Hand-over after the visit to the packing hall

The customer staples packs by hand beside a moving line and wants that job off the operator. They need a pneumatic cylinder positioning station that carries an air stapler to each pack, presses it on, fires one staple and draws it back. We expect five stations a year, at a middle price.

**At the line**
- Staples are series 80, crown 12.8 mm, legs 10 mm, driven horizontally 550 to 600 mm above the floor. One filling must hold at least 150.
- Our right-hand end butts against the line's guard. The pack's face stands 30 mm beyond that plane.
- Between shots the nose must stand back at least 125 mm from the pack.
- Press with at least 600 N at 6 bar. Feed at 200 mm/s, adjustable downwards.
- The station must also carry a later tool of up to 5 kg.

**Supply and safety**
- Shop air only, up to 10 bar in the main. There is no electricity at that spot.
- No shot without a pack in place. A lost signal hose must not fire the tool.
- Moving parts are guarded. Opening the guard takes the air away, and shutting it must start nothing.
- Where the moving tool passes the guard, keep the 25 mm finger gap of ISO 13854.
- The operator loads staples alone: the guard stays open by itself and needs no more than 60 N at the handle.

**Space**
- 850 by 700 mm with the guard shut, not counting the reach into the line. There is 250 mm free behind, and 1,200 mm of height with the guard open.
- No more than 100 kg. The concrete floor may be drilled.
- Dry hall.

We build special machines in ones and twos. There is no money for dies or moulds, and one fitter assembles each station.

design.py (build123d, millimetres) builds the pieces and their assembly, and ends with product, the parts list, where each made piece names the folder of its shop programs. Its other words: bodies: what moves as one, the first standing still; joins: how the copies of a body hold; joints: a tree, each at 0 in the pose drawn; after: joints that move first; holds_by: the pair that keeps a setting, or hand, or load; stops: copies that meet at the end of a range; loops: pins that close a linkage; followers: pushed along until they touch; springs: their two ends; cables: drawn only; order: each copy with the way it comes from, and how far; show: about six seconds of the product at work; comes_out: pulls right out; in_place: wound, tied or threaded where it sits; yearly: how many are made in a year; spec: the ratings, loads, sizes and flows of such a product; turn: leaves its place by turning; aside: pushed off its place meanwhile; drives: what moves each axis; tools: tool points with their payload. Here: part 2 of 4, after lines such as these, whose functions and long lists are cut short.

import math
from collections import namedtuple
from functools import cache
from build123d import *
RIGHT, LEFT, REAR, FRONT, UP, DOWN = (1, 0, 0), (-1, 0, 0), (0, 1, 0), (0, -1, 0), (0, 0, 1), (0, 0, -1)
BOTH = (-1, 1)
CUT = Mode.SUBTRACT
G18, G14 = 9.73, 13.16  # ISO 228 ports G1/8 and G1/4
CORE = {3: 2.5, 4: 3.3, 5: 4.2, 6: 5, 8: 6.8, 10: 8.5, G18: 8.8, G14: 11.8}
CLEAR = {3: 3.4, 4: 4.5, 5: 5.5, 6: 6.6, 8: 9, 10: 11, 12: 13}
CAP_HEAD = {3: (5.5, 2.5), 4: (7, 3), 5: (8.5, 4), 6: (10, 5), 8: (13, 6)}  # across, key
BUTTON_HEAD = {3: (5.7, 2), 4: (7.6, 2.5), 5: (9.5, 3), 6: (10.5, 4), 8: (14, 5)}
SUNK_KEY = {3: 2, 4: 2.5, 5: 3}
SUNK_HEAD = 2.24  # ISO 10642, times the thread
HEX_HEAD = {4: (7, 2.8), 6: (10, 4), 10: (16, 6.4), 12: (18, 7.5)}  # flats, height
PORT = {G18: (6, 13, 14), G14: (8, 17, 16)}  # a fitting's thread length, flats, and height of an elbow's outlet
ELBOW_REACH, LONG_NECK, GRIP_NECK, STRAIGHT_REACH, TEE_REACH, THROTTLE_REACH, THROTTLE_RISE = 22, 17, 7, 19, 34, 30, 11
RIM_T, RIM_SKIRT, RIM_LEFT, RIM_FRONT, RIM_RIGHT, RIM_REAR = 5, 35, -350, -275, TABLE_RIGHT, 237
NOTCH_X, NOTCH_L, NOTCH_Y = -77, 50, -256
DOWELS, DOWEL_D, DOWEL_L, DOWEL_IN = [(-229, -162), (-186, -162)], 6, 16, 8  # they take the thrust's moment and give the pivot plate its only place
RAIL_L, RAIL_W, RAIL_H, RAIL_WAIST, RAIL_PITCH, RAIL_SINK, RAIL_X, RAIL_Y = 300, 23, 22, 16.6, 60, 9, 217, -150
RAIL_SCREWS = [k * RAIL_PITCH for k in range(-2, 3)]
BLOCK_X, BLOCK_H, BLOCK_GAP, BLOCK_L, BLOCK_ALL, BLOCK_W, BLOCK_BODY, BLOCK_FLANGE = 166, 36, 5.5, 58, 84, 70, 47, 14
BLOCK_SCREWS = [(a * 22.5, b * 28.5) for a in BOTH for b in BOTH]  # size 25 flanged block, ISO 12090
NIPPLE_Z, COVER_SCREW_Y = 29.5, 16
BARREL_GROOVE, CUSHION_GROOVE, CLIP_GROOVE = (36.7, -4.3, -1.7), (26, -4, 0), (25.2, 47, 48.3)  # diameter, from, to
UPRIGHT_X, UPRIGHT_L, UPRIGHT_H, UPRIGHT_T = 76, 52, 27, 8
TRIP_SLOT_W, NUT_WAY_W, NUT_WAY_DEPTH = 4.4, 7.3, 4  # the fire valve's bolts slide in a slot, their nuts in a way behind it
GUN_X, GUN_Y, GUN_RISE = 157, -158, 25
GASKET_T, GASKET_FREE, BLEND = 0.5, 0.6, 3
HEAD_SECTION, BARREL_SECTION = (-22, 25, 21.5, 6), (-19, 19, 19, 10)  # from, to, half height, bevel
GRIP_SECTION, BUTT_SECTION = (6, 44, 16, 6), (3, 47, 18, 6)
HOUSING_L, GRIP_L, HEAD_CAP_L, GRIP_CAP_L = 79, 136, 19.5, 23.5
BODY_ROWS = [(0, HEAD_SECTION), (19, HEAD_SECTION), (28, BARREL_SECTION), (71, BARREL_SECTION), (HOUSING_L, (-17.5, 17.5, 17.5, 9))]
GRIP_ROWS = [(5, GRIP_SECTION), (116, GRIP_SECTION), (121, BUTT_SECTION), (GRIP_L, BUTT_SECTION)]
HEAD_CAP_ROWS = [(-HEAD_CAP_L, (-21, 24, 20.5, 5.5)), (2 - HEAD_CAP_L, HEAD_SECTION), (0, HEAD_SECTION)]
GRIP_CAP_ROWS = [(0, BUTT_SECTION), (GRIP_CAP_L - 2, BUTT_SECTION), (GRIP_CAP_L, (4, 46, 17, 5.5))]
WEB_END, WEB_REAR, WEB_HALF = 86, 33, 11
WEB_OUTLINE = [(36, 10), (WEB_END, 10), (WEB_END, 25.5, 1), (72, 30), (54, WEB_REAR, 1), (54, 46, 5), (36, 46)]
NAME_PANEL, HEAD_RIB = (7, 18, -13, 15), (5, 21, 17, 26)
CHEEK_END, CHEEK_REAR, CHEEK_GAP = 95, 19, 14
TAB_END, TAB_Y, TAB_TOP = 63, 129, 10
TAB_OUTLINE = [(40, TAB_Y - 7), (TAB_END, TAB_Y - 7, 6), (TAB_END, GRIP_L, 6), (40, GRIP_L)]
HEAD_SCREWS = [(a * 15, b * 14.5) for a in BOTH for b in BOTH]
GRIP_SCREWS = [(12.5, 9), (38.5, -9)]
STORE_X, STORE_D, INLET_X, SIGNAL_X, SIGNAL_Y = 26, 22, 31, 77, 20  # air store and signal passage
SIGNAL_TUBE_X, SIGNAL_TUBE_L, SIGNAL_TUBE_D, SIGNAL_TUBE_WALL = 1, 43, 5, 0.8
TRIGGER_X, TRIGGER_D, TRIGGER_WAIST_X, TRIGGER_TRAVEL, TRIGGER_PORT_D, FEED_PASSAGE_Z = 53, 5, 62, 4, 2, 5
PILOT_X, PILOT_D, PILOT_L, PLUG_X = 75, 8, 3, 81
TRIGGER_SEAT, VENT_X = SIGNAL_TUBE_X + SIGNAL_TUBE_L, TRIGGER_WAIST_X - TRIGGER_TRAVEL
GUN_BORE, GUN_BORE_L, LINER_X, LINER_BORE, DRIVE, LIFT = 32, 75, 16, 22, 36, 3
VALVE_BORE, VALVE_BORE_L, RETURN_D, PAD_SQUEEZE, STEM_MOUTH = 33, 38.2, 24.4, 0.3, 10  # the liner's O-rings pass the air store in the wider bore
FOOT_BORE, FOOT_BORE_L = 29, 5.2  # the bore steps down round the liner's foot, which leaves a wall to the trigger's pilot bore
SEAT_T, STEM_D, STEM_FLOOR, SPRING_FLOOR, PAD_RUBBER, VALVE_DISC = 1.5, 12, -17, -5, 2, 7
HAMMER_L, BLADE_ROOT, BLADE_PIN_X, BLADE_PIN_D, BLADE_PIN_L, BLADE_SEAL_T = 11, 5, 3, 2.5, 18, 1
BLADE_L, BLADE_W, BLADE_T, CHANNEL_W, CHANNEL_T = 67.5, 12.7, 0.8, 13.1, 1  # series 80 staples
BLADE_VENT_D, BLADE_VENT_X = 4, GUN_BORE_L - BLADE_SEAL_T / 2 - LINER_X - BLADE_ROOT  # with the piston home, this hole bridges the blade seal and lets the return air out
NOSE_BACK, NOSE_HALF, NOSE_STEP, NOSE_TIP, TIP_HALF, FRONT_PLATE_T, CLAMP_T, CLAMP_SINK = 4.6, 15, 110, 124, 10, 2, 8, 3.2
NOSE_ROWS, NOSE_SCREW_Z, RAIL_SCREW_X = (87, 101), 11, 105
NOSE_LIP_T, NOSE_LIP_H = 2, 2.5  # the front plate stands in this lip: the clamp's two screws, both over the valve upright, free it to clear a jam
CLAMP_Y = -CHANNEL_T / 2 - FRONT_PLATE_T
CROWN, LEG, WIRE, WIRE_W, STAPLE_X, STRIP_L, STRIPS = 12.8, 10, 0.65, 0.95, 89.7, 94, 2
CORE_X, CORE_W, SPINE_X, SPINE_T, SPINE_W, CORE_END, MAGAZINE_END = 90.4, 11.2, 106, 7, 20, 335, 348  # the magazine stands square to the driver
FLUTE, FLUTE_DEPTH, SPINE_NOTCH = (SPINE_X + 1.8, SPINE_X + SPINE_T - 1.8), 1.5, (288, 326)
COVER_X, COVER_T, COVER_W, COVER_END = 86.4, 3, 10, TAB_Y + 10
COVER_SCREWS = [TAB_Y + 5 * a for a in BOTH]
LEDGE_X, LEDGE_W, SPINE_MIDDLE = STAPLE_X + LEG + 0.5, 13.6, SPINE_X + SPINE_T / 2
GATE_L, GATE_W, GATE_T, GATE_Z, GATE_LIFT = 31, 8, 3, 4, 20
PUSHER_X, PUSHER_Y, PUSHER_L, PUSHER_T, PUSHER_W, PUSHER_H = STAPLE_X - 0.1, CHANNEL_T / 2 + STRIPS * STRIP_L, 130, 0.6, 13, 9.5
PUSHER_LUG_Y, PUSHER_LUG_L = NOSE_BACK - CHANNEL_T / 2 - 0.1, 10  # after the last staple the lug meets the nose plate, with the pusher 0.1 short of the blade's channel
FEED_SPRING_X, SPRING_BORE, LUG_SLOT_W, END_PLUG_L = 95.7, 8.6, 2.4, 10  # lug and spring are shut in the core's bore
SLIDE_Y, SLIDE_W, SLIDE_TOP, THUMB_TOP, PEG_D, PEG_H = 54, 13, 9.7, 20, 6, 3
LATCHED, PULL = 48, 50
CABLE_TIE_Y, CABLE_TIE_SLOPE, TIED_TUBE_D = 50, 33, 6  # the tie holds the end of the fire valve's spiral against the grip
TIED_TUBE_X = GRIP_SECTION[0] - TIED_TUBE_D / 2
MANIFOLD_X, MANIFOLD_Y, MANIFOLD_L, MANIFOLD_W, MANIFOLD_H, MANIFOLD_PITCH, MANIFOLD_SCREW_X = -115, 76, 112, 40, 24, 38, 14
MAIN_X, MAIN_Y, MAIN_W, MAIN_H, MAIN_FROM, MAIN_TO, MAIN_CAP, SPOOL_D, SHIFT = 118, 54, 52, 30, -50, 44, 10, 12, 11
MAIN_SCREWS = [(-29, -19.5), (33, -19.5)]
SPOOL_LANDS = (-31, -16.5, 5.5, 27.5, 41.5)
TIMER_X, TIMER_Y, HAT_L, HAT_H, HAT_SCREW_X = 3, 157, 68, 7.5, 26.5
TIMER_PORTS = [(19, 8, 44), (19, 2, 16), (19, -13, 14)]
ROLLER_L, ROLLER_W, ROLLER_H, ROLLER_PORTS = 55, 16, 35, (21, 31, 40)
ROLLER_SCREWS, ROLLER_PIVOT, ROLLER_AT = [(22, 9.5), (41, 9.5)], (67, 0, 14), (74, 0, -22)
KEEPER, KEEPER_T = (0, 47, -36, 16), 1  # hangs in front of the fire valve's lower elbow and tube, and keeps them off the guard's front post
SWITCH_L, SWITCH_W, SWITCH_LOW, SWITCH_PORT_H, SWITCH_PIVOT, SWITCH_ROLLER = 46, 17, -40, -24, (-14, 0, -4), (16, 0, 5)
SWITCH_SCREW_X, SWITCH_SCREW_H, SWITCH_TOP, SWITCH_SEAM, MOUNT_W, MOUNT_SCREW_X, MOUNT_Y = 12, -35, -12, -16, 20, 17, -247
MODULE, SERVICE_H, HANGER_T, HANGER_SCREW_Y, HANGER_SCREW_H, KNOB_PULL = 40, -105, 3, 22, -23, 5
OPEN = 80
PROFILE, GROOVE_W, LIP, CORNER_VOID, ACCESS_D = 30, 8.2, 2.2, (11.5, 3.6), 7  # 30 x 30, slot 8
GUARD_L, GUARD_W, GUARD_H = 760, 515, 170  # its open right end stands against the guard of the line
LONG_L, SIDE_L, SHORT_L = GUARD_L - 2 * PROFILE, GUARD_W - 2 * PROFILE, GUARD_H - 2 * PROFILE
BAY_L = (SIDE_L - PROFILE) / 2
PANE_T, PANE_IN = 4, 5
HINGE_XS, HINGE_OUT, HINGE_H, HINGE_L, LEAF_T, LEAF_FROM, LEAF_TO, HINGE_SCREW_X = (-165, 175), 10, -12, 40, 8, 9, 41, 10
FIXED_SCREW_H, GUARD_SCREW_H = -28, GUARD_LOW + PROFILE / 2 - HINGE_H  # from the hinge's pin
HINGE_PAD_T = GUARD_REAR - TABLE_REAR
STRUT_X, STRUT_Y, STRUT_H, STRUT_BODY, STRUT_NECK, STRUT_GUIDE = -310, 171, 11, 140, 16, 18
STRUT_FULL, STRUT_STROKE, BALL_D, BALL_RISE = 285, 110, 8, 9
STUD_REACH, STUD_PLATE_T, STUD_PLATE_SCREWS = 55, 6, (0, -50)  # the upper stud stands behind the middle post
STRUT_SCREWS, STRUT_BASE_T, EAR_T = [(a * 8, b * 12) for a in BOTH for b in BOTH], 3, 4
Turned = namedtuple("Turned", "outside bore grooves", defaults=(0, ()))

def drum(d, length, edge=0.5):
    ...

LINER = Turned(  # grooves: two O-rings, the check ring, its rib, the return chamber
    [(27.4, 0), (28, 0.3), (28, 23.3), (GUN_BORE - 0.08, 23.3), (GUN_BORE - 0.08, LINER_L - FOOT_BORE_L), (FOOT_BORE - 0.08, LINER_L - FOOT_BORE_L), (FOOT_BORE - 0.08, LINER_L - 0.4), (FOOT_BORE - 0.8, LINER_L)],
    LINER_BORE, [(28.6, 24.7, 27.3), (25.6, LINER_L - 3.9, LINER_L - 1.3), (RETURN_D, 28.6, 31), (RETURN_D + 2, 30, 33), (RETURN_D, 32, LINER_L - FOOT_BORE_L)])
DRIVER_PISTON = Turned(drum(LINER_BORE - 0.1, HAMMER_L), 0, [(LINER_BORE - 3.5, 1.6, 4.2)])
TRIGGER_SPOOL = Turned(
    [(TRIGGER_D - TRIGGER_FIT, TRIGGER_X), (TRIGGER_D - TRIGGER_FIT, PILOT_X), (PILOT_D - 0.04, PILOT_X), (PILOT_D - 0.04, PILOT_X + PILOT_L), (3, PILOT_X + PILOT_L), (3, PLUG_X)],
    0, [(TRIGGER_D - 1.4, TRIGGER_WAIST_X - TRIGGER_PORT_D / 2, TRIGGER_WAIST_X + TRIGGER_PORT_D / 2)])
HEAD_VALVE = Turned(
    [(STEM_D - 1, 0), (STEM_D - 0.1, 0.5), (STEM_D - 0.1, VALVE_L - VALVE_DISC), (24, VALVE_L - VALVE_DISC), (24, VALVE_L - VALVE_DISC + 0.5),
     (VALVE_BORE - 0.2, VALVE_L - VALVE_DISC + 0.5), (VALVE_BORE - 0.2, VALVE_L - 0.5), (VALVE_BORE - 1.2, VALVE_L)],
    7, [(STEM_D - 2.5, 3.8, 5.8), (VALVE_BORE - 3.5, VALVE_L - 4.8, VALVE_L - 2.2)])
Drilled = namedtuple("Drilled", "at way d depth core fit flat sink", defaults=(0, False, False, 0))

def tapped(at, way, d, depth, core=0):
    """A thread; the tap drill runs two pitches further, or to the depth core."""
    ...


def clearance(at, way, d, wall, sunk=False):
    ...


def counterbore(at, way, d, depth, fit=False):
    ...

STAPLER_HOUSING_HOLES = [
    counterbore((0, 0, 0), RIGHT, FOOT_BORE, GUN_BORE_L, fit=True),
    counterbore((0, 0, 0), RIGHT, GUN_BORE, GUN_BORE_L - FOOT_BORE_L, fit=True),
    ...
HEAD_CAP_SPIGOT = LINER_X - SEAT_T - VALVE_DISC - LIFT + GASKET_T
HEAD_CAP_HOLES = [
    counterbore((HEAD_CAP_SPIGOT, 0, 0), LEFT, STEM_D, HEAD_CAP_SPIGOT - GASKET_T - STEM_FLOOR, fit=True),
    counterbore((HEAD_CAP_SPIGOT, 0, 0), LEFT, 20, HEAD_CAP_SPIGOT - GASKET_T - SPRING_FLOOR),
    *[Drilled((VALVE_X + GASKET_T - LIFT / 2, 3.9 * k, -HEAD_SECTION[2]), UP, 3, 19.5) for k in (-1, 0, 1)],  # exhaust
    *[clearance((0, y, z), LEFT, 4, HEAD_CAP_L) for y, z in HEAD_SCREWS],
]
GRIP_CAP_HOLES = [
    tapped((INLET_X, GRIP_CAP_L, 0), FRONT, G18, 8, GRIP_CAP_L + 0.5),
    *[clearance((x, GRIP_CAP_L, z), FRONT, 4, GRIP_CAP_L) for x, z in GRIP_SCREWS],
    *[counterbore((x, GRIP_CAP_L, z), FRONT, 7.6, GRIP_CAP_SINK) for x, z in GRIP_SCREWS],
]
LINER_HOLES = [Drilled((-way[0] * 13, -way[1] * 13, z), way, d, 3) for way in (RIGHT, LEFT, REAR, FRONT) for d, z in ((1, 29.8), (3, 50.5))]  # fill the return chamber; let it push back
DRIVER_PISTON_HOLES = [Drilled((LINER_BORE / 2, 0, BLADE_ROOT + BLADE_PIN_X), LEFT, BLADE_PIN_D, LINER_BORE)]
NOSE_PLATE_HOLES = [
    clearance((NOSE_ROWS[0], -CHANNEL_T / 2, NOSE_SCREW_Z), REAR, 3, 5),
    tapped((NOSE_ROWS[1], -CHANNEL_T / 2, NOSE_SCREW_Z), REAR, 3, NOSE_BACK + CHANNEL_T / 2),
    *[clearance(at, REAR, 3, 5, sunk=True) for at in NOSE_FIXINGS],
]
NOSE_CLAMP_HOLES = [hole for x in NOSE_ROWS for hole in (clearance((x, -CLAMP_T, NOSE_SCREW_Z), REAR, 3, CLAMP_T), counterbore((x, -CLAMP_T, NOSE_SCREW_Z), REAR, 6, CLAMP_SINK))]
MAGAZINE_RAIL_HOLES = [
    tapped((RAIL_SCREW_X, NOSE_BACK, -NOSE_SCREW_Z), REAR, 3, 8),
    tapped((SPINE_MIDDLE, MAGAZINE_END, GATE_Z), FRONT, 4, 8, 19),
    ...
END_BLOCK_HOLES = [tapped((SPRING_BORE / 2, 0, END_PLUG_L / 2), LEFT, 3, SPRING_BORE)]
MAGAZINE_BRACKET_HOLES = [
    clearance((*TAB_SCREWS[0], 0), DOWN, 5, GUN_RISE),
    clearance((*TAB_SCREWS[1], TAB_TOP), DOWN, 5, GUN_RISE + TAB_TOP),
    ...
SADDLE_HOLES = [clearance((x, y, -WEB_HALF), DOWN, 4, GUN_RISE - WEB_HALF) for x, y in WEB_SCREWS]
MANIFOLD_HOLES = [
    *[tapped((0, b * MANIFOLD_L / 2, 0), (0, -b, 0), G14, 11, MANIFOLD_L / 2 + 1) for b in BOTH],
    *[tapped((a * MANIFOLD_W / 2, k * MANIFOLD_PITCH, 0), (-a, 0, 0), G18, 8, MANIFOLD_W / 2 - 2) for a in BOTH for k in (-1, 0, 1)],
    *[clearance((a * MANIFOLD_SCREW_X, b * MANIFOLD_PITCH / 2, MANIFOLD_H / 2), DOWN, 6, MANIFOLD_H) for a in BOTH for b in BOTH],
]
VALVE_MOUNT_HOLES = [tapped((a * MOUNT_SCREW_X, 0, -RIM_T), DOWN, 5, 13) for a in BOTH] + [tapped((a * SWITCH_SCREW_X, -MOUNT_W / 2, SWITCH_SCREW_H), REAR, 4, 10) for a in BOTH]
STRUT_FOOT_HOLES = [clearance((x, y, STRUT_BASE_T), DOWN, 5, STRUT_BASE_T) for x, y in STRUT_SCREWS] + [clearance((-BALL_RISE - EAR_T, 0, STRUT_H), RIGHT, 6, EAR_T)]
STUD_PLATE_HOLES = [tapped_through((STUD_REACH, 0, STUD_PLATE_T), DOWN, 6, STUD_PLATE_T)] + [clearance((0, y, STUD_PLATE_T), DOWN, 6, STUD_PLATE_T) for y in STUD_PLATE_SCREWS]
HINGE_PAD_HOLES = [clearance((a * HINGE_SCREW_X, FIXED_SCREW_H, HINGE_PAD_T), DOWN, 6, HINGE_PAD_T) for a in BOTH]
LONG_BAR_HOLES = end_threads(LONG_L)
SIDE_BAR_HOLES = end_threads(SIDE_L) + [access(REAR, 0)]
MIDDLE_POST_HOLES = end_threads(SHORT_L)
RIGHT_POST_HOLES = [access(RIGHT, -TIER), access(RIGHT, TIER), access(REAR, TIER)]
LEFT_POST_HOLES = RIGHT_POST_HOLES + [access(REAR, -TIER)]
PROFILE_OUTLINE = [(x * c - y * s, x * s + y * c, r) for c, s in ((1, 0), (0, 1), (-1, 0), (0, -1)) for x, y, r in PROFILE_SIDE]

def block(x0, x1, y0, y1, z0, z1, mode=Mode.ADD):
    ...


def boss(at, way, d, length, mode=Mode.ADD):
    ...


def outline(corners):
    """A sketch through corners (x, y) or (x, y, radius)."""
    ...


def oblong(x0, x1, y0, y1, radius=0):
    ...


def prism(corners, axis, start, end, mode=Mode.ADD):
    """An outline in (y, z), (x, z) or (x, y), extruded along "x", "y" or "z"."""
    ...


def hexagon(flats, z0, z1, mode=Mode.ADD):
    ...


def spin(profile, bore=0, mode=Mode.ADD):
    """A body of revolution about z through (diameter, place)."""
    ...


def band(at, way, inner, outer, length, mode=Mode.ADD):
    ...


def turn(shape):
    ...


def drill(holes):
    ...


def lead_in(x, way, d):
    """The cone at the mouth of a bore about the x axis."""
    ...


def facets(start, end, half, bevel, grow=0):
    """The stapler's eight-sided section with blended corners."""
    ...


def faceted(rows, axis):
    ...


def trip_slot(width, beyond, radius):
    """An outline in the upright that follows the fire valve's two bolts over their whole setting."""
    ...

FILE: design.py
BOLT_SLOT, NUT_WAY = trip_slot(TRIP_SLOT_W, 2, 2.1), trip_slot(NUT_WAY_W, 5, 2.5)


def make_valve_upright():
    with BuildPart() as upright:
        prism([(-UPRIGHT_L / 2, 0), (UPRIGHT_L / 2, 0), (UPRIGHT_L / 2, UPRIGHT_H, 2), (-UPRIGHT_L / 2, UPRIGHT_H, 2)], "z", 0, UPRIGHT_T)
        prism(BOLT_SLOT, "z", 0, UPRIGHT_T, CUT)
        prism(NUT_WAY, "z", 0, NUT_WAY_DEPTH, CUT)
    return upright.part


# ================================================================ stapler
def make_stapler_housing():
    with BuildPart() as housing:
        faceted(BODY_ROWS, "x")
        faceted(GRIP_ROWS, "y")
        prism(WEB_OUTLINE, "z", -WEB_HALF, WEB_HALF)
        prism(TAB_OUTLINE, "z", 0, TAB_TOP)
        prism([(HOUSING_L - 3, NOSE_BACK), (CHEEK_END, NOSE_BACK), (CHEEK_END, CHEEK_REAR - 2, 2), (HOUSING_L - 3, CHEEK_REAR + 1)], "z", -NOSE_HALF, NOSE_HALF)
        block(WEB_END, CHEEK_END, 0, WEB_REAR, -CHEEK_GAP / 2, CHEEK_GAP / 2, CUT)
        prism(oblong(*HEAD_RIB, 2), "z", 1.5 - HEAD_SECTION[2], HEAD_SECTION[2] - 1.5)
        prism(oblong(*NAME_PANEL, 1), "z", HEAD_SECTION[2] - 0.6, HEAD_SECTION[2], CUT)
        boss((SIGNAL_X, WEB_REAR, 0), FRONT, 14, 8)
        boss((VENT_X, WEB_REAR, 0), FRONT, 6, 4)
        block(GUN_BORE_L, HOUSING_L, -CHANNEL_T / 2, CHANNEL_T / 2, -CHANNEL_W / 2, CHANNEL_W / 2, CUT)  # the floor backs seal and bumper right up to the blade
        drill(STAPLER_HOUSING_HOLES)
        lead_in(0, RIGHT, VALVE_BORE)
        lead_in(VALVE_BORE_L, RIGHT, GUN_BORE)
        lead_in(GUN_BORE_L - FOOT_BORE_L, RIGHT, FOOT_BORE)
    return housing.part


SIGNAL_CHANNEL, SIGNAL_CHANNEL_DEPTH = oblong(4, SIGNAL_Y + 2.5, -2.2, 2.2, 2.1), 2  # leads the signal air behind the head valve


def make_head_cap():
    with BuildPart() as cap:
        faceted(HEAD_CAP_ROWS, "x")
        boss((0, 0, 0), RIGHT, VALVE_BORE - 0.08, HEAD_CAP_SPIGOT)
        prism(SIGNAL_CHANNEL, "x", -SIGNAL_CHANNEL_DEPTH, HEAD_CAP_SPIGOT, CUT)
        drill(HEAD_CAP_HOLES)
        lead_in(SPRING_FLOOR + GASKET_T, LEFT, STEM_D)
    return cap.part


def make_grip_cap():
    with BuildPart() as cap:
        faceted(GRIP_CAP_ROWS, "y")
        drill(GRIP_CAP_HOLES)
    return cap.part


def make_head_gasket():
    with BuildPart() as gasket:
        prism(facets(*HEAD_SECTION), "z", 0, GASKET_FREE)
        Hole(VALVE_BORE / 2)
        with Locations(*HEAD_SCREWS, (SIGNAL_Y, 0)):
            Hole(CLEAR[4] / 2)
    return gasket.part


def make_grip_gasket():
    with BuildPart() as gasket:
        prism(facets(*BUTT_SECTION), "z", 0, GASKET_FREE)
        with Locations((STORE_X, 0)):
            Hole(STORE_D / 2)
        with Locations(*GRIP_SCREWS):
            Hole(CLEAR[4] / 2)
    return gasket.part


def make_signal_tube():
    with BuildPart() as tube:
        band((0, 0, 0), UP, SIGNAL_TUBE_D - 2 * SIGNAL_TUBE_WALL, SIGNAL_TUBE_D, SIGNAL_TUBE_L)
    return tube.part


def make_trigger_spool():
    with BuildPart() as spool:
        turn(TRIGGER_SPOOL)
        drill([Drilled((0, 0, TRIGGER_X), UP, TRIGGER_PORT_D, TRIGGER_WAIST_X + 1 - TRIGGER_X)])
        boss((0, TRIGGER_D / 2, TRIGGER_WAIST_X), FRONT, 1.6, TRIGGER_D, CUT)
    return spool.part


def make_signal_plug():
    with BuildPart() as plug:
        spin(drum(PILOT_D - 0.05, WEB_END - PLUG_X))
    return plug.part


def make_liner():
    with BuildPart() as liner:
        turn(LINER)
        chamfer(liner.faces().sort_by(Axis.Z)[0].inner_wires()[0].edges(), 0.4)
        drill(LINER_HOLES)
    return liner.part


def make_driver_piston():
    with BuildPart() as piston:
        turn(DRIVER_PISTON)
        block(-BLADE_T / 2, BLADE_T / 2, -CHANNEL_W / 2, CHANNEL_W / 2, BLADE_ROOT, HAMMER_L, CUT)
        drill(DRIVER_PISTON_HOLES)
    return piston.part


def make_driver_blade():
    with BuildPart() as blade:
        block(0, BLADE_L, -BLADE_W / 2, BLADE_W / 2, 0, BLADE_T)
        with Locations((BLADE_PIN_X, 0)):
            Hole(BLADE_PIN_D / 2 + 0.1)
        with Locations((BLADE_VENT_X, 0)):
            Hole(BLADE_VENT_D / 2)
    return blade.part


def make_blade_seal():
    with BuildPart() as seal:
        with BuildSketch():
            Circle(LINER_BORE / 2 + 0.15)
            Rectangle(BLADE_T - 0.3, BLADE_W - 0.3, mode=CUT)  # it hugs the blade, so the return chamber keeps its air until the piston is home
        extrude(amount=BLADE_SEAL_T)
    return seal.part


def make_head_valve():
    with BuildPart() as valve:
        turn(HEAD_VALVE)
        drill([Drilled((0, 0, 0), UP, HEAD_VALVE.bore - 1, 3, sink=STEM_MOUTH)])
    return valve.part


def make_valve_seat():
    with BuildPart() as seat:
        band((0, 0, 0), UP, 8, GUN_BORE - 2, SEAT_T)
    return seat.part


def make_exhaust_pad():
    with BuildPart() as pad:  # the lifted head valve shuts its hollow stem on this
        boss((0, 0, 0), UP, STEM_D - 0.4, PAD_RUBBER)
    return pad.part


Coil = namedtuple("Coil", "wire outer fitted")
VALVE_SPRING = Coil(1.5, 18, LINER_X - SEAT_T - VALVE_DISC - SPRING_FLOOR)  # 2.5 turns, 23 free
TRIGGER_SPRING = Coil(0.4, 4.6, TRIGGER_X - TRIGGER_SEAT)  # 6 turns, 12 free
FEED_SPRING = Coil(0.6, 8, CORE_END - END_PLUG_L - PUSHER_Y - PUSHER_LUG_Y - PUSHER_LUG_L)  # 105 turns, 390 free: 2.5 N empty, 10 N latched


def make_coil(coil):
    return make_ring(coil.outer - 2 * coil.wire, coil.outer, coil.fitted)


def nose_outline():
    upper = [(NOSE_TIP, TIP_HALF, 1), (NOSE_STEP, TIP_HALF, 3.2), (NOSE_STEP, NOSE_HALF, 1), (HOUSING_L, NOSE_HALF, 0)]
    return upper + [(x, -z, r) for x, z, r in upper[::-1]]


def staple_section(play=0):
    x, outer, inner = STAPLE_X, CROWN / 2 + play, CROWN / 2 - WIRE - play
    half = [(x - play, outer), (x + LEG + play, outer), (x + LEG + play, inner), (x + WIRE + play, inner)]
    return half + [(x, -z) for x, z in half[::-1]]


def make_nose_plate():
    sole, toe, points = -NOSE_HALF - NOSE_LIP_T, CLAMP_Y - NOSE_LIP_T, STAPLE_X + LEG
    lip = [(NOSE_BACK, -NOSE_HALF), (NOSE_BACK, sole), (toe, sole), (toe, NOSE_LIP_H - NOSE_HALF), (CLAMP_Y, NOSE_LIP_H - NOSE_HALF), (CLAMP_Y, -NOSE_HALF)]
    with BuildPart() as plate:  # hardened; the staples enter round its tongue, so the channel is steel all along
        prism(nose_outline(), "y", -CHANNEL_T / 2, NOSE_BACK)
        prism(lip, "x", HOUSING_L + 2, NOSE_STEP - 2)
        block(HOUSING_L, NOSE_TIP, -CHANNEL_T / 2, CHANNEL_T / 2, -CHANNEL_W / 2, CHANNEL_W / 2, CUT)
        block(SPINE_X + SPINE_T + 1, NOSE_TIP, 2, NOSE_BACK, -NOSE_HALF, NOSE_HALF, CUT)
        prism(staple_section(0.15), "y", 0, NOSE_BACK, CUT)
        for side in BOTH:  # ramps lead the staple's points past the window's edge
            prism([(points, CHANNEL_T / 2), (points + 2, CHANNEL_T / 2), (points, CHANNEL_T)], "z", *sorted((side * CORE_W / 2, side * CHANNEL_W / 2)), CUT)
        drill(NOSE_PLATE_HOLES)
    return plate.part


def make_front_plate():
    with BuildPart() as plate:
        prism(nose_outline(), "z", 0, FRONT_PLATE_T)
        with Locations(*[(x, NOSE_SCREW_Z) for x in NOSE_ROWS]):
            Hole(CLEAR[3] / 2)
    return plate.part


def make_nose_clamp():
    with BuildPart() as clamp:
        prism(oblong(HOUSING_L + 0.5, NOSE_STEP, NOSE_LIP_H + 0.5 - NOSE_HALF, NOSE_HALF, 1), "y", -CLAMP_T, 0)
        drill(NOSE_CLAMP_HOLES)
    return clamp.part


def make_magazine_rail():
    outside = SPINE_X + SPINE_T
    with BuildPart() as rail:
        prism([(SPINE_X, NOSE_BACK), (outside, NOSE_BACK), (outside, MAGAZINE_END, 3), (SPINE_X, MAGAZINE_END, 3)], "z", -SPINE_W / 2, SPINE_W / 2)
        block(LEDGE_X, SPINE_X, NOSE_BACK, CORE_END, -LEDGE_W / 2, LEDGE_W / 2)
        block(CORE_X, LEDGE_X, NOSE_BACK, CORE_END, -CORE_W / 2, CORE_W / 2)
        block(COVER_X + 0.2, SPINE_X, CHEEK_REAR + 3, CORE_END, -SPINE_W / 2, -LEDGE_W / 2)  # the shelf that a strip is laid on
        block(RAIL_SCREW_X - 4, RAIL_SCREW_X + 4, NOSE_BACK, NOSE_BACK + 12, -NOSE_HALF, -LEDGE_W / 2)
        boss((FEED_SPRING_X, 0, 0), REAR, SPRING_BORE, CORE_END, CUT)
        block(CORE_X, FEED_SPRING_X, 0, CORE_END, -LUG_SLOT_W / 2, LUG_SLOT_W / 2, CUT)
        block(*FLUTE, 0, SPINE_NOTCH[1], SPINE_W / 2 - FLUTE_DEPTH, SPINE_W / 2, CUT)
        block(SPINE_X, FLUTE[0], *SPINE_NOTCH, LEDGE_W / 2, SPINE_W / 2, CUT)
        block(SPINE_X, outside, CORE_END, CORE_END + GATE_T + 0.2, 0, SPINE_W / 2, CUT)  # its floor stops the gate both ways
        drill(MAGAZINE_RAIL_HOLES)
    return rail.part


MAGAZINE_COVER_HOLES = [clearance((y, 0, COVER_T), DOWN, 3, COVER_T, sunk=True) for y in COVER_SCREWS]


def make_magazine_cover():
    with BuildPart() as cover:
        block(NOSE_BACK + 0.4, COVER_END, -COVER_W / 2, COVER_W / 2, 0, COVER_T)
        drill(MAGAZINE_COVER_HOLES)
    return cover.part


def make_end_block():
    with BuildPart() as plug:  # shuts the spring's bore
        spin(drum(SPRING_BORE - 0.05, END_PLUG_L))
        drill(END_BLOCK_HOLES)
    return plug.part


def make_magazine_gate():
    low, heel, crank = SLIDE_TOP + 0.5 - GATE_Z, GATE_Z * math.tan(math.radians(GATE_LIFT / 2)), -6.3
    relief = (SPINE_T / 2 - heel) * math.tan(math.radians(GATE_LIFT)) - GATE_Z
    with BuildPart() as gate:  # rides over the pusher's peg and drops before it; in work it holds nothing
        prism([(crank, -GATE_Z), (heel, -GATE_Z, 6), (SPINE_T / 2, relief), (SPINE_T / 2, 4, 2), (-3, 6), (-5, low + GATE_W, 1), (-GATE_L, low + GATE_W, 1), (-GATE_L, low, 1), (crank, low)], "y", -GATE_T / 2, GATE_T / 2)
        boss((0, -GATE_T, 0), REAR, CORE[4], 2 * GATE_T, CUT)
    return gate.part


def make_pusher():
    x, t = PUSHER_X, PUSHER_T
    half = [(x, PUSHER_W / 2, 2 * t), (x + PUSHER_H, PUSHER_W / 2, 0), (x + PUSHER_H, PUSHER_W / 2 - t, 0), (x + t, PUSHER_W / 2 - t, t)]
    with BuildPart() as pusher:
        prism(half + [(u, -z, r) for u, z, r in half[::-1]], "y", 0, PUSHER_L)
        block(x + t, FEED_SPRING_X, PUSHER_LUG_Y, PUSHER_LUG_Y + PUSHER_LUG_L, 0.2 - LUG_SLOT_W / 2, LUG_SLOT_W / 2 - 0.2)
        boss((FEED_SPRING_X, PUSHER_LUG_Y, 0), REAR, SPRING_BORE - 0.3, PUSHER_LUG_L)
        boss((FEED_SPRING_X, PUSHER_LUG_Y + PUSHER_LUG_L, 0), REAR, 4, FEED_SPRING.fitted - PULL)  # ends the pull before the spring is solid
        block(x + 3, x + PUSHER_H, SLIDE_Y - 12, SLIDE_Y, CORE_W / 2, PUSHER_W / 2, CUT)
        for y in (20, 36):
            prism(oblong(y - 4.5, y + 4.5, -2.5, 2.5, 2.4), "x", x, x + t, CUT)
    return pusher.part


def make_pusher_grip():
    x, seat, peg = PUSHER_X, PUSHER_W / 2, CORE_END + GATE_T + 0.1 - LATCHED - PUSHER_Y
    with BuildPart() as grip:
        prism([(SLIDE_Y, seat), (PUSHER_L, seat), (PUSHER_L, SLIDE_TOP, 1), (SLIDE_Y + 5, SLIDE_TOP, 4), (SLIDE_Y + 3, THUMB_TOP, 1), (SLIDE_Y, THUMB_TOP, 1)], "x", x, x + SLIDE_W)
        block(x + PUSHER_H, x + SLIDE_W, SLIDE_Y, PUSHER_L, seat, LEDGE_W / 2 + 0.3, CUT)
        boss((x + SLIDE_W / 2, peg + PEG_D / 2, SLIDE_TOP), UP, PEG_D, PEG_H)
        prism([(peg + 0.5, SLIDE_TOP + PEG_H), (peg + PEG_D + 0.5, SLIDE_TOP + 0.1), (peg + PEG_D + 0.5, SLIDE_TOP + PEG_H)], "x", x, x + SLIDE_W, CUT)  # the ramp that lifts the gate
    return grip.part


def make_magazine_bracket():
    with BuildPart() as bracket:
        prism(oblong(BUTT_SECTION[1] + 2, SPINE_X + SPINE_T + 2, TAB_Y - 10, TAB_Y + 10, 1), "z", -GUN_RISE, TAB_TOP)
        block(0, TAB_END + 0.5, 0, 2 * TAB_Y, 0, TAB_TOP, CUT)
        block(COVER_X, NOSE_TIP, 0, 2 * TAB_Y, -SPINE_W / 2, TAB_TOP, CUT)
        drill(MAGAZINE_BRACKET_HOLES)
    return bracket.part


def make_saddle():
    with BuildPart() as saddle:
        prism(oblong(GRIP_SECTION[1], 75, 20, 46, 3), "z", -GUN_RISE, -WEB_HALF)
        drill(SADDLE_HOLES)
    return saddle.part


# ================================================================ air parts and guard
def make_tube_keeper():
    with BuildPart() as keeper:
        prism(oblong(*KEEPER, 2), "z", 0, KEEPER_T)
        with Locations(*ROLLER_SCREWS):
            Hole(CLEAR[4] / 2)
    return keeper.part


def make_manifold():
    with BuildPart() as manifold:
        Box(MANIFOLD_W, MANIFOLD_L, MANIFOLD_H)
        drill(MANIFOLD_HOLES)
    return manifold.part


def make_valve_mount():
    with BuildPart() as mount:
        block(-NOTCH_L / 2, NOTCH_L / 2, -MOUNT_W / 2, MOUNT_W / 2, SWITCH_LOW, -RIM_T)
        drill(VALVE_MOUNT_HOLES)
    return mount.part


def guard_bar(length, holes):
    with BuildPart() as bar:
        prism(PROFILE_OUTLINE, "z", -length / 2, length / 2)
        Hole(CORE[8] / 2)
        with GridLocations(2 * CORNER_VOID[0], 2 * CORNER_VOID[0], 2, 2):
            Hole(CORNER_VOID[1] / 2)
        drill(holes)
    return bar.part


def make_long_bar():
    return guard_bar(LONG_L, LONG_BAR_HOLES)


def make_side_bar():
    return guard_bar(SIDE_L, SIDE_BAR_HOLES)


def make_middle_post():
    return guard_bar(SHORT_L, MIDDLE_POST_HOLES)  # carries the gas spring


def make_left_post():
    return guard_bar(GUARD_H, LEFT_POST_HOLES)


def make_right_post():
    return guard_bar(GUARD_H, RIGHT_POST_HOLES)


def make_top_pane():
    x, y = LONG_L / 2 - 1, SIDE_L / 2 - 1
    corner = [(x + 1 + PANE_IN, y, 0), (x, y, 3.2), (x, y + 1 + PANE_IN, 0)]
    with BuildPart() as pane:
        prism([(a * u, b * v, r) for a, b in ((1, 1), (-1, 1), (-1, -1), (1, -1)) for u, v, r in corner[:: a * b]], "z", -PANE_T / 2, PANE_T / 2)
    return pane.part


def make_long_pane():
    with BuildPart() as pane:
        Box(LONG_L + 2 * PANE_IN, SHORT_L + 2 * PANE_IN, PANE_T)
    return pane.part


def make_side_pane():
    with BuildPart() as pane:
        Box(BAY_L + 2 * PANE_IN, SHORT_L + 2 * PANE_IN, PANE_T)
    return pane.part


def make_hinge_pad():
    with BuildPart() as pad:
        prism(oblong(-HINGE_L / 2, HINGE_L / 2, -LEAF_TO, -LEAF_FROM, 2), "z", 0, HINGE_PAD_T)
        drill(HINGE_PAD_HOLES)
    return pad.part


def make_stud_plate():
    edge, low = 12, STUD_PLATE_SCREWS[1]
    with BuildPart() as plate:
        prism([(-edge, edge, 4), (-edge, low - edge, 4), (edge, low - edge, 4), (STUD_REACH + edge, -edge, 8), (STUD_REACH + edge, edge, 8)], "z", 0, STUD_PLATE_T)
        drill(STUD_PLATE_HOLES)
    return plate.part


def make_strut_foot():
    half = BALL_RISE + EAR_T
    with BuildPart() as foot:
        prism(oblong(-half, half, -17, 17, 5), "z", 0, STRUT_BASE_T)
        prism(oblong(7, 20, -6, 6, 4), "z", 0, STRUT_BASE_T, CUT)
        prism([(-6.5, 0), (6.5, 0), (6.5, STRUT_H + 6.5, 6), (-6.5, STRUT_H + 6.5, 6)], "x", -half, -BALL_RISE)
        drill(STRUT_FOOT_HOLES)
    return foot.part


# ================================================================ standard parts
@cache
def make_cap_screw(d, length):
    head, key = CAP_HEAD[d]
    with BuildPart() as screw:
        spin([(0.8 * d, -length), (d, 0.1 * d - length), (d, 0), (head, 0), (head, 0.9 * d), (0.9 * head, d)])
        hexagon(key, 0.45 * d, d, CUT)
    return screw.part

@cache
def make_button_screw(d, length):
    head, key = BUTTON_HEAD[d]
    with BuildPart() as screw:
        spin([(0.8 * d, -length), (d, 0.1 * d - length), (d, 0), (head, 0), (head, 0.08 * d), (0.9 * head, 0.22 * d), (0.68 * head, 0.42 * d), (1.2 * key, 0.55 * d)])
        hexagon(key, 0.22 * d, d, CUT)
    return screw.part


@cache
def make_sunk_screw(d, length):
    with BuildPart() as screw:
        spin([(0.8 * d, -length), (d, 0.1 * d - length), (d, (1 - SUNK_HEAD) * d / 2), (SUNK_HEAD * d, 0)])
        hexagon(SUNK_KEY[d], -0.44 * d, 0, CUT)
    return screw.part


def hexagon_head(flats, height):
    hexagon(flats, 0, height)
    spin([(flats - 0.1, 0), (1.2 * flats, 0.07 * flats), (1.2 * flats, height - 0.07 * flats), (flats - 0.1, height)], mode=Mode.INTERSECT)


@cache
def make_bolt(d, length):
    with BuildPart() as bolt:
        hexagon_head(*HEX_HEAD[d])
        spin([(d - 1, -length), (d, 0.5 - length), (d, 0)])
    return bolt.part


@cache
def make_nut(d, height):
    with BuildPart() as nut:
        hexagon_head(HEX_HEAD[d][0], height)
        Hole(d / 2)
    return nut.part


@cache
def make_ring(inner, outer, length):
    """A washer, shim, bush, magnet, roller, spring pin or coil spring."""
    with BuildPart() as ring:
        spin([(outer, 0), (outer, length)], inner)
    return ring.part


@cache
def make_o_ring(inner, cord):
    with BuildPart() as ring:
        Torus((inner + cord) / 2, cord / 2)
    return ring.part


@cache
def make_lip_seal(inner, outer, height):
    """A U-cup that opens toward +z; both lips are drawn 0.35 into their seats."""
    a, b = inner / 2, outer / 2
    with BuildPart() as seal:
        revolve(Plane.XZ * outline([(a, 0), (b, 0), (b + 0.35, height), (b - 0.7, height), ((a + b) / 2, height / 2), (a + 0.7, height), (a - 0.35, height)]), Axis.Z)
    return seal.part


def make_circlip():
    with BuildPart() as clip:  # DIN 471, 12 x 1
        with BuildSketch():
            with Locations((0, 0.36)):
                Circle(7.2)
            with Locations((0, -6.2)):
                RectangleRounded(10, 4.6, 1.5)
            Circle(5.75, mode=CUT)
            Rectangle(3.3, 12, align=(Align.CENTER, Align.MAX), mode=CUT)
            with Locations((-3.35, -6.6), (3.35, -6.6)):
                Circle(0.85, mode=CUT)
        extrude(amount=1)
    return clip.part


def make_bore_circlip():
    outer = CLIP_GROOVE[0] / 2
    with BuildPart() as clip:  # DIN 472, 24 x 1.2
        with BuildSketch():
            Circle(outer + 1)
            with Locations((0, -0.5)):
                Circle(10.5, mode=CUT)
            with PolarLocations(outer, 2, -116, 104):
                Rectangle(8.6, 5)
            Circle(outer, mode=Mode.INTERSECT)
            Rectangle(5.2, 2 * outer, align=(Align.CENTER, Align.MAX), mode=CUT)
            with PolarLocations(10.3, 2, -116, 104):
                Circle(1, mode=CUT)
        extrude(amount=1.2)
    return clip.part


def make_gate_screw():
    with BuildPart() as screw:  # its long point is the gate's pivot
        spin([(2.6, -17), (3.2, -16.7), (3.2, -7), (4, -7), (4, 0)])
        hexagon(2, -2, 0, CUT)
    return screw.part


def make_dowel():
    with BuildPart() as dowel:
        spin(drum(DOWEL_D, DOWEL_L))
    return dowel.part


@cache
def make_hammer_nut():
    with BuildPart() as nut:
        prism([(-8, 0), (-8, -2.4), (-6.2, -4.2), (6.2, -4.2), (8, -2.4), (8, 0)], "x", -3.9, 3.9)
        prism([(-3.9, -3.9, 3.5), (3.9, -3.9), (3.9, 3.9, 3.5), (-3.9, 3.9)], "z", 0, 1.6)
        Hole(3)
    return nut.part


def rail_section(play=0):
    w, n, h = RAIL_W / 2 + play, RAIL_WAIST / 2 + play, RAIL_H
    half = [(w, 0), (w, 0.45 * h), (n, 0.58 * h), (n, 0.68 * h), (w, 0.8 * h), (w, 0.95 * h + play), (w - 0.05 * h, h + play)]
    return half + [(-y, z) for y, z in half[::-1]]


def make_rail():
    with BuildPart() as rail:
        prism(rail_section(), "x", -RAIL_L / 2, RAIL_L / 2)
        with Locations(*[(x, 0, RAIL_H) for x in RAIL_SCREWS]):
            CounterBoreHole(3.5, 5.5, RAIL_SINK)
    return rail.part


BLOCK_END_THREADS = [tapped((a * BLOCK_L / 2, b * COVER_SCREW_Y, NIPPLE_Z), (-a, 0, 0), 3, 7.5) for a in BOTH for b in BOTH]


def make_ball_block():
    with BuildPart() as piece:
        block(-BLOCK_L / 2, BLOCK_L / 2, -BLOCK_BODY / 2, BLOCK_BODY / 2, BLOCK_GAP, BLOCK_H)
        block(-BLOCK_L / 2, BLOCK_L / 2, -BLOCK_W / 2, BLOCK_W / 2, BLOCK_H - BLOCK_FLANGE, BLOCK_H)
        prism(rail_section(0.05), "x", -BLOCK_L, BLOCK_L, CUT)
        for y, z in [(b * 18, z) for b in BOTH for z in (10.5, 18)]:  # return bores of the four ball rows
            boss((-BLOCK_L / 2, y, z), RIGHT, 4.4, BLOCK_L, CUT)
        with Locations(*BLOCK_SCREWS):
            Hole(4)
        drill(BLOCK_END_THREADS)
    return piece.part


def make_block_end_cover():
    length = (BLOCK_ALL - BLOCK_L) / 2
    with BuildPart() as cover:
        prism(oblong(0.5 - BLOCK_BODY / 2, BLOCK_BODY / 2 - 0.5, BLOCK_GAP, BLOCK_H - 1, 1.5), "x", 0, length)
        prism(rail_section(0.15), "x", 0, length, CUT)
        boss((length, 0, NIPPLE_Z), LEFT, 6, 8, CUT)
        for side in BOTH:
            at = (length, side * COVER_SCREW_Y, NIPPLE_Z)
            drill([clearance(at, LEFT, 3, length), counterbore(at, LEFT, 6, 3)])
    return cover.part


def make_grease_nipple():
    with BuildPart() as nipple:  # DIN 71412 B
        hexagon(9, 0, 8)
        boss((0, 0, 0), DOWN, 6, 5.5)
        boss((0, 0, 4.5), (1, 0, 1), 4.5, 9)
        with Locations((6.5, 0, 11)):
            Sphere(3.25)
    return nipple.part


def make_bumper():
    height = GUN_BORE_L - BLADE_SEAL_T - LINER_X - HAMMER_L - DRIVE
    with BuildPart() as bumper:  # 95 Shore A, about 1000 N/mm: a shot into air takes 4 of its 11, and the flat piston meets nothing else
        spin([(LINER_BORE - 1.5, 0), (LINER_BORE - 1, height - 4), (LINER_BORE + 0.3, height - 3), (LINER_BORE + 0.3, height)], CHANNEL_W)
    return bumper.part


def make_staples(length):
    with BuildPart() as staples:
        prism(staple_section(), "y", 0, length)
    return staples.part


def tie_loop(grow=0):
    """The way round the stapler's grip and the tube that lies against it."""
    corners, radius = facets(*GRIP_SECTION, grow), TIED_TUBE_D / 2 + grow
    return corners[:4] + [(TIED_TUBE_X - radius / math.cos(math.radians(CABLE_TIE_SLOPE)), 0, radius)] + corners[4:]


def make_cable_tie():
    with BuildPart() as tie:
        prism(tie_loop(1.2), "y", -1.8, 1.8)
        block(27, 33.4, -3.1, 3.1, GRIP_SECTION[2], GRIP_SECTION[2] + 4.6)
        prism(tie_loop(), "y", -4, 4, CUT)
    return tie.part


# ================================================================ bought air parts: a fitting seats at z = 0, its thread points down
def port_stud(thread, height):
    hexagon_head(PORT[thread][1], height)
    spin([(thread - 1, -PORT[thread][0]), (thread, 0.5 - PORT[thread][0]), (thread, 0)])


def tube_socket(mouth, way, tube, length):
    """A push-in sleeve with its release collar; way points into it."""
    mouth, way = Vector(mouth), Vector(way)
    boss(mouth, way, tube + 5, 1.2)
    boss(mouth, way, tube + 2, 3)
    boss(mouth + way * 2.5, way, tube + 5.5, length - 2.5)
    boss(mouth, way, tube + 0.2, length - 2, CUT)


@cache
def make_elbow(thread, tube, neck=0):
    rise = PORT[thread][2] + neck
    with BuildPart() as elbow:
        port_stud(thread, 5)
        spin([(tube + 3, 5), (tube + 3, rise + tube / 2), (tube, rise + tube / 2 + 1.8)])
        boss((0, 0, rise), RIGHT, tube + 2, 10)
        tube_socket((ELBOW_REACH, 0, rise), LEFT, tube, 15)
        boss((0, 0, rise + 1), DOWN, tube - 2, rise + 12, CUT)
        boss((0, 0, rise), RIGHT, tube - 2.4, ELBOW_REACH, CUT)
    return elbow.part


@cache
def make_straight(thread, tube, neck=0):
    with BuildPart() as fitting:
        port_stud(thread, 11 + neck)
        tube_socket((0, 0, STRAIGHT_REACH + neck), DOWN, tube, 9)
        Hole(tube / 2 - 1)
    return fitting.part


def make_tee():
    branch = make_elbow(G14, 8)
    with BuildPart() as tee:
        add(branch)
        tube_socket((0, 0, TEE_REACH), DOWN, 6, 13.5)
        Hole(2)
    return tee.part


@cache
def make_plug(thread):
    with BuildPart() as plug:
        port_stud(thread, 5)
    return plug.part


@cache
def make_flat_silencer(thread):
    with BuildPart() as silencer:
        port_stud(thread, 4)
        spin([(thread, 4), (thread - 3, 7)])
        boss((0, 0, 4), DOWN, thread - 4, 15, CUT)
    return silencer.part


def make_safety_valve():
    with BuildPart() as valve:  # drawn shut
        port_stud(G14, 6)
        spin([(15, 6), (15, 28), (12, 30), (12, 36)])
        boss((0, 0, 8), DOWN, 6, 20, CUT)
        boss((-10, 0, 20), RIGHT, 4, 20, CUT)  # outlet
    return valve.part


def make_ribbed_silencer():
    with BuildPart() as silencer:
        spin([(G18, -6), (G18, 0), (15.5, 0), (15.5, 23), (13.5, 24)])
        with Locations((0, 0, 11)), PolarLocations(7.75, 12):
            Box(2, 1.2, 16, mode=CUT)
        block(-4, 4, -0.6, 0.6, 23, 24, CUT)
        boss((0, 0, 20), DOWN, 6, 30, CUT)
    return silencer.part


def make_throttle():
    with BuildPart() as throttle:
        spin([(G14, -8), (G14, 0), (18, 0), (18, 17), (16, 18), (5, 18), (5, 26), (10, 26), (10, 29.5), (9, 30)])
        hexagon(14, 18, 21)
        hexagon(9, 21, 23.5)
        boss((0, 0, THROTTLE_RISE), RIGHT, 11, 16)
        tube_socket((THROTTLE_REACH, 0, THROTTLE_RISE), LEFT, 8, 18)
        boss((0, 0, THROTTLE_RISE + 3), DOWN, 6, 30, CUT)
        boss((0, 0, THROTTLE_RISE), RIGHT, 5, THROTTLE_REACH, CUT)
    return throttle.part


def make_y_piece():
    with BuildPart() as piece:
        prism(oblong(-8.5, 8.5, -4, 4, 3.9), "z", -4, 4)
        tube_socket((0, 0, -17), UP, 4, 14)
        for side in BOTH:
            tube_socket((side * 5, 0, 17), DOWN, 4, 14)
            boss((side * 5, 0, -1), UP, 2.6, 10, CUT)
        boss((0, 0, 1), DOWN, 2.6, 10, CUT)
        boss((-5, 0, 0), RIGHT, 2.4, 10, CUT)
    return piece.part


def make_supply_plug():
    with BuildPart() as plug:
        tube_socket((0, 0, 0), UP, 8, 14)
        hexagon(15, 14, 30)
        spin([(12, 30), (12, 36), (9, 37), (9, 40), (12, 41), (12, 43), (10, 44), (10, 50)])
        Hole(3)
    return plug.part


MAIN_PORTS = [(k * SHIFT, 1 if k % 2 == 0 else -1) for k in range(-2, 3)]  # ports 5, 4, 1, 2, 3: place and side
MAIN_VALVE_THREADS = [tapped((x, side * MAIN_W / 2, 0), (0, -side, 0), G14, 10, 11) for x, side in MAIN_PORTS]
MAIN_VALVE_THREADS += [tapped((x, b * COVER_SCREW_Y, 0), (-a, 0, 0), 3, 6.5) for a, x in zip(BOTH, (MAIN_FROM, MAIN_TO)) for b in BOTH]
ROLLER_VALVE_THREADS = [tapped((x, 0, side * ROLLER_H / 2), (0, 0, -side), G18, 8, 8.5) for x, side in zip(ROLLER_PORTS, (-1, 1, -1))]
GUARD_VALVE_THREADS = [tapped((side * SWITCH_L / 2, 0, SWITCH_PORT_H), (-side, 0, 0), G18, 8, 8.5) for side in BOTH] + [tapped((0, 0, SWITCH_LOW), UP, G18, 8, 8.5)]  # ports 2, 1, 3
SERVICE_THREADS = [tapped((0, side * 1.5 * MODULE, 0), (0, -side, 0), G14, 10, 11) for side in BOTH] + [tapped((0, 0, MODULE / 2), DOWN, G18, 8, 8.5)]  # inlet, outlet, holding pilot
SPOOL_FLOOR = MAIN_FROM - 6


def make_main_valve_body():
    with BuildPart() as body:
        prism(oblong(-MAIN_W / 2, MAIN_W / 2, -MAIN_H / 2, MAIN_H / 2, 1), "x", MAIN_FROM, MAIN_TO)
        boss((MAIN_FROM, 0, 0), RIGHT, SPOOL_D, MAIN_TO - MAIN_FROM, CUT)
        drill(MAIN_VALVE_THREADS)
        for x, side in MAIN_PORTS:
            boss((x, 0, 0), (0, side, 0), 6, MAIN_W / 2, CUT)
        with Locations(*[(x, y, MAIN_H / 2) for x, y in MAIN_SCREWS]):
            CounterBoreHole(CLEAR[4] / 2, 4, 5)
    return body.part


def make_main_valve_cap(pilot):
    with BuildPart() as cap:
        prism(oblong(-MAIN_W / 2, MAIN_W / 2, -MAIN_H / 2, MAIN_H / 2, 2), "z", 0, MAIN_CAP)
        boss((0, 0, 0), UP, G18 if pilot else 11, MAIN_CAP if pilot else MAIN_FROM - SPOOL_FLOOR, CUT)
        with Locations(*[(side * COVER_SCREW_Y, 0, MAIN_CAP) for side in BOTH]):
            CounterBoreHole(CLEAR[3] / 2, 3, 3)
    return cap.part


def make_main_spool():
    first = SPOOL_LANDS[0] - 2
    waists = [(6, a + 2, b - 2) for a, b in zip(SPOOL_LANDS, SPOOL_LANDS[1:])]
    with BuildPart() as spool:
        turn(Turned([(5, SPOOL_FLOOR + SHIFT), (5, first), (SPOOL_D - 0.1, first), (SPOOL_D - 0.1, MAIN_TO)], 0, waists + [(9.5, x - 1, x + 1) for x in SPOOL_LANDS]))
    return spool.part


def make_roller_valve_body(exhaust):
    """Shut at rest, with its outlet open to the port at exhaust; the other lower port is the inlet."""
    with BuildPart() as body:
        block(0, ROLLER_L, -ROLLER_W / 2, ROLLER_W / 2, -ROLLER_H / 2, ROLLER_H / 2)
        drill(ROLLER_VALVE_THREADS + [clearance((x, -ROLLER_W / 2, z), REAR, 4, ROLLER_W) for x, z in ROLLER_SCREWS])
        for port in ROLLER_VALVE_THREADS:
            boss(port.at, port.way, 4, ROLLER_H / 2, CUT)
        boss((min(ROLLER_PORTS[1], exhaust) - 3, 0, 0), RIGHT, 7, abs(ROLLER_PORTS[1] - exhaust) + 6, CUT)
        boss((0, 0, 0), RIGHT, 1.5, 8, CUT)  # breather
    return body.part


def make_roller_valve_head():
    x, _, z = ROLLER_PIVOT
    with BuildPart() as head:
        prism([(ROLLER_L, -ROLLER_H / 2), (x - 8.5, -ROLLER_H / 2), (x - 5, -8), (x - 4, z - 6), (x + 4, z - 4, 2), (x + 4, z + 4.5, 2), (ROLLER_L, z + 4.5)], "y", -ROLLER_W / 2, ROLLER_W / 2)
        block(x - 4, x + 5, -5.1, 5.1, 0, ROLLER_H, CUT)
        boss((x, -6, z), REAR, 3, 12)
    return head.part


def make_roller_lever():
    (x, _, z), (u, _, w) = ROLLER_PIVOT, ROLLER_AT
    with BuildPart() as lever:
        prism([(x - 3.6, z + 3, 2), (u - 4, w - 4.5, 2), (u + 5, w - 3, 2), (x + 3, z + 3.5, 2)], "y", -5, 5)
        boss((u, -2.6, w), REAR, 20, 5.2, CUT)
        boss((u, -4, w), REAR, 4, 8)
        boss((x, -6, z), REAR, 3.1, 12, CUT)
    return lever.part


def make_guard_valve_body():
    x, _, z = SWITCH_PIVOT
    with BuildPart() as body:
        block(-SWITCH_L / 2, SWITCH_L / 2, -SWITCH_W / 2, SWITCH_W / 2, SWITCH_LOW, SWITCH_SEAM - 0.5)
        block(0.5 - SWITCH_L / 2, SWITCH_L / 2 - 0.5, 0.5 - SWITCH_W / 2, SWITCH_W / 2 - 0.5, SWITCH_LOW, SWITCH_SEAM)
        prism(oblong(-SWITCH_L / 2, SWITCH_L / 2, -SWITCH_W / 2, SWITCH_W / 2, 1), "z", SWITCH_SEAM, SWITCH_TOP)  # cover
        for at in [(a * (SWITCH_L / 2 - 4), 3 - SWITCH_W / 2, SWITCH_TOP) for a in BOTH]:  # its sunk screws
            band(at, DOWN, 3.8, 4.4, 1.5, CUT)
            boss(at, DOWN, 1.6, 1, CUT)
        prism([(x - 2.5, SWITCH_TOP), (x + 5, SWITCH_TOP), (x + 4, z + 3, 2), (x - 4, z + 3, 2)], "y", -4.9, 4.9)
        boss((x, -7.5, z), REAR, 4, 15)
        boss((x, -6.4, z), FRONT, 6, 1.8)  # the pivot screw's head
        block(x - 0.4, x + 0.4, -9, -7.4, z - 3, z + 3, CUT)
        boss((-SWITCH_L / 2, 0, SWITCH_PORT_H), RIGHT, 5, SWITCH_L / 2 + 3, CUT)  # at rest, port 2 is open to port 3
        boss((0, 0, SWITCH_LOW), UP, 4, SWITCH_PORT_H - SWITCH_LOW, CUT)
        drill(GUARD_VALVE_THREADS + [clearance((a * SWITCH_SCREW_X, -SWITCH_W / 2, SWITCH_SCREW_H), REAR, 4, SWITCH_W) for a in BOTH])
    return body.part


def make_guard_valve_lever():
    (x, _, z), (u, _, w) = SWITCH_PIVOT, SWITCH_ROLLER
    with BuildPart() as lever:
        prism([(x - 5, z - 5, 2), (u + 4, w - 6, 2), (u + 4, w + 3, 2), (x - 5, z + 4.5, 2)], "y", -6.2, 6.2)
        block(x - 6, x + 7, -5, 5, -15, 15, CUT)
        block(u - 7, u + 6, -5, 5, -15, 15, CUT)
        boss((u, -7.5, w), REAR, 4, 15)
        boss((u, -4, w), REAR, 10, 8)
        boss((x, -8, z), REAR, 4.1, 16, CUT)
    return lever.part


def make_service_unit():
    half, screws = MODULE / 2, HANGER_SCREW_H - SERVICE_H
    with BuildPart() as body:
        for k in (-1, 0, 1):
            prism(oblong(-half, half, k * MODULE - half, k * MODULE + half, 3), "z", -half, half)
        prism(oblong(-HANGER_SCREW_Y - 8, HANGER_SCREW_Y + 8, -half, screws + 10, 3), "x", half, half + HANGER_T)
        boss((0, -MODULE, half), UP, 28, 35)  # the regulator's knob
        boss((-half, -MODULE, 0), LEFT, 30, 12)  # gauge
        boss((0, -MODULE, -half), DOWN, 34, 62)  # filter bowl
        boss((0, -MODULE, -half), DOWN, 10, 76)  # its drain
        boss((0, 0, -half), DOWN, 16, 28)  # the stop valve's silencer
        boss((-half, MODULE, 0), LEFT, 8, 4)  # the soft start's needle
        boss((-half, 0, 0), RIGHT, 8.1, 4, CUT)
        boss((4 - half, 0, 0), RIGHT, 14.1, KNOB_PULL + 6, CUT)
        drill(SERVICE_THREADS + [clearance((half, b * HANGER_SCREW_Y, screws), RIGHT, 5, HANGER_T) for b in BOTH])
    return body.part


def make_stop_knob():
    piston = -4 - KNOB_PULL
    with BuildPart() as knob:
        spin([(14, piston - 6), (14, piston), (8, piston), (8, 18), (34, 18), (34, 23), (28, 27), (14, 29)])
    return knob.part


def make_top_hat_rail():
    half = [(13.5, 0), (13.5, HAT_H - 1), (17.5, HAT_H - 1), (17.5, HAT_H), (12.5, HAT_H), (12.5, 1)]
    with BuildPart() as rail:  # EN 60715, 35 x 7.5
        prism(half + [(-y, z) for y, z in half[::-1]], "x", -HAT_L / 2, HAT_L / 2)
        with GridLocations(2 * HAT_SCREW_X, 0, 2, 1):
            Hole(CLEAR[5] / 2)
    return rail.part


def make_timer():
    with BuildPart() as timer:
        prism([(-21, 4), (21, 4), (21, 50), (-8, 50), (-8, 28), (-21, 24)], "x", -17, 17)
        prism([(-16.9, 4), (16.9, 4), (16.9, HAT_H - 1), (17.5, HAT_H - 1), (17.5, HAT_H), (-17.5, HAT_H), (-17.5, HAT_H - 1), (-16.9, HAT_H - 1)], "x", -17, 17, CUT)
        block(-13, 13, -17, 17, 20, 78)
        for side in BOTH:  # the clips that hold the timer on its base
            prism([(side * 13, 50), (side * 13, 55), (side * 16, 55), (side * 18.5, 52), (side * 18.5, 30), (side * 13, 30)], "y", -11, 1)
        prism(oblong(-17, 17, -17.5, 17.5, 2), "z", 78, 113)
        spin([(30, 113), (30, 115), (33.5, 115), (33.5, 130), (32, 131)])
        with Locations((0, 0, 131)), PolarLocations(13, 8):  # the dial's ticks
            Box(4, 0.6, 0.6, mode=CUT)
        for port in TIMER_PORTS:
            boss(port, LEFT, 8, 3)
            boss(port, LEFT, 4.2, 12, CUT)
    return timer.part


# ================================================================ bought guard parts
@cache
def make_glazing_strip(length):
    """Lies along x; it reaches into the slot along +y, its barbs catch behind the lips, and its jaws grip the pane."""
    half = [(0, PANE_T / 2 - 0.3), (0, GROOVE_W / 2), (LIP, GROOVE_W / 2), (LIP, 5.5), (PANE_IN, GROOVE_W / 2), (9, GROOVE_W / 2)]
    with BuildPart() as strip:
        prism([(PANE_IN, PANE_T / 2), *half, *[(y, -z) for y, z in half[::-1]], (PANE_IN, -PANE_T / 2)], "x", -length / 2, length / 2)
    return strip.part


def make_hinge_leaf(side):
    """side -1: the fixed leaf with both outer knuckles; 1: the guard's leaf."""
    knuckles = [(-9.9, 9.9)] if side > 0 else [(-HINGE_L / 2, -10), (10, HINGE_L / 2)]
    with BuildPart() as leaf:
        prism(oblong(-HINGE_L / 2, HINGE_L / 2, side * LEAF_FROM, side * LEAF_TO, 2), "y", -HINGE_OUT, LEAF_T - HINGE_OUT)
        for x0, x1 in knuckles:
            boss((x0, 0, 0), RIGHT, 16, x1 - x0)
            prism([(-HINGE_OUT, side * 12), (-HINGE_OUT, side * 6), (-7, 0), (4, side * 5), (LEAF_T - HINGE_OUT, side * 12)], "x", x0, x1)
        if side > 0:
            with Locations(Rot(OPEN, 0, 0) * Pos(0, LEAF_T - HINGE_OUT, 0)):  # the heel that ends the opening
                Box(19.8, 8, 18, align=(Align.CENTER, Align.MIN, Align.MAX))
        boss((-HINGE_L / 2, 0, 0), RIGHT, 6.1 if side > 0 else 5.96, HINGE_L, CUT)
        drill([clearance((a * HINGE_SCREW_X, -HINGE_OUT, GUARD_SCREW_H if side > 0 else FIXED_SCREW_H), REAR, 6, LEAF_T) for a in BOTH])
    return leaf.part


def make_hinge_pin():
    with BuildPart() as pin:
        spin(drum(6, HINGE_L))
    return pin.part
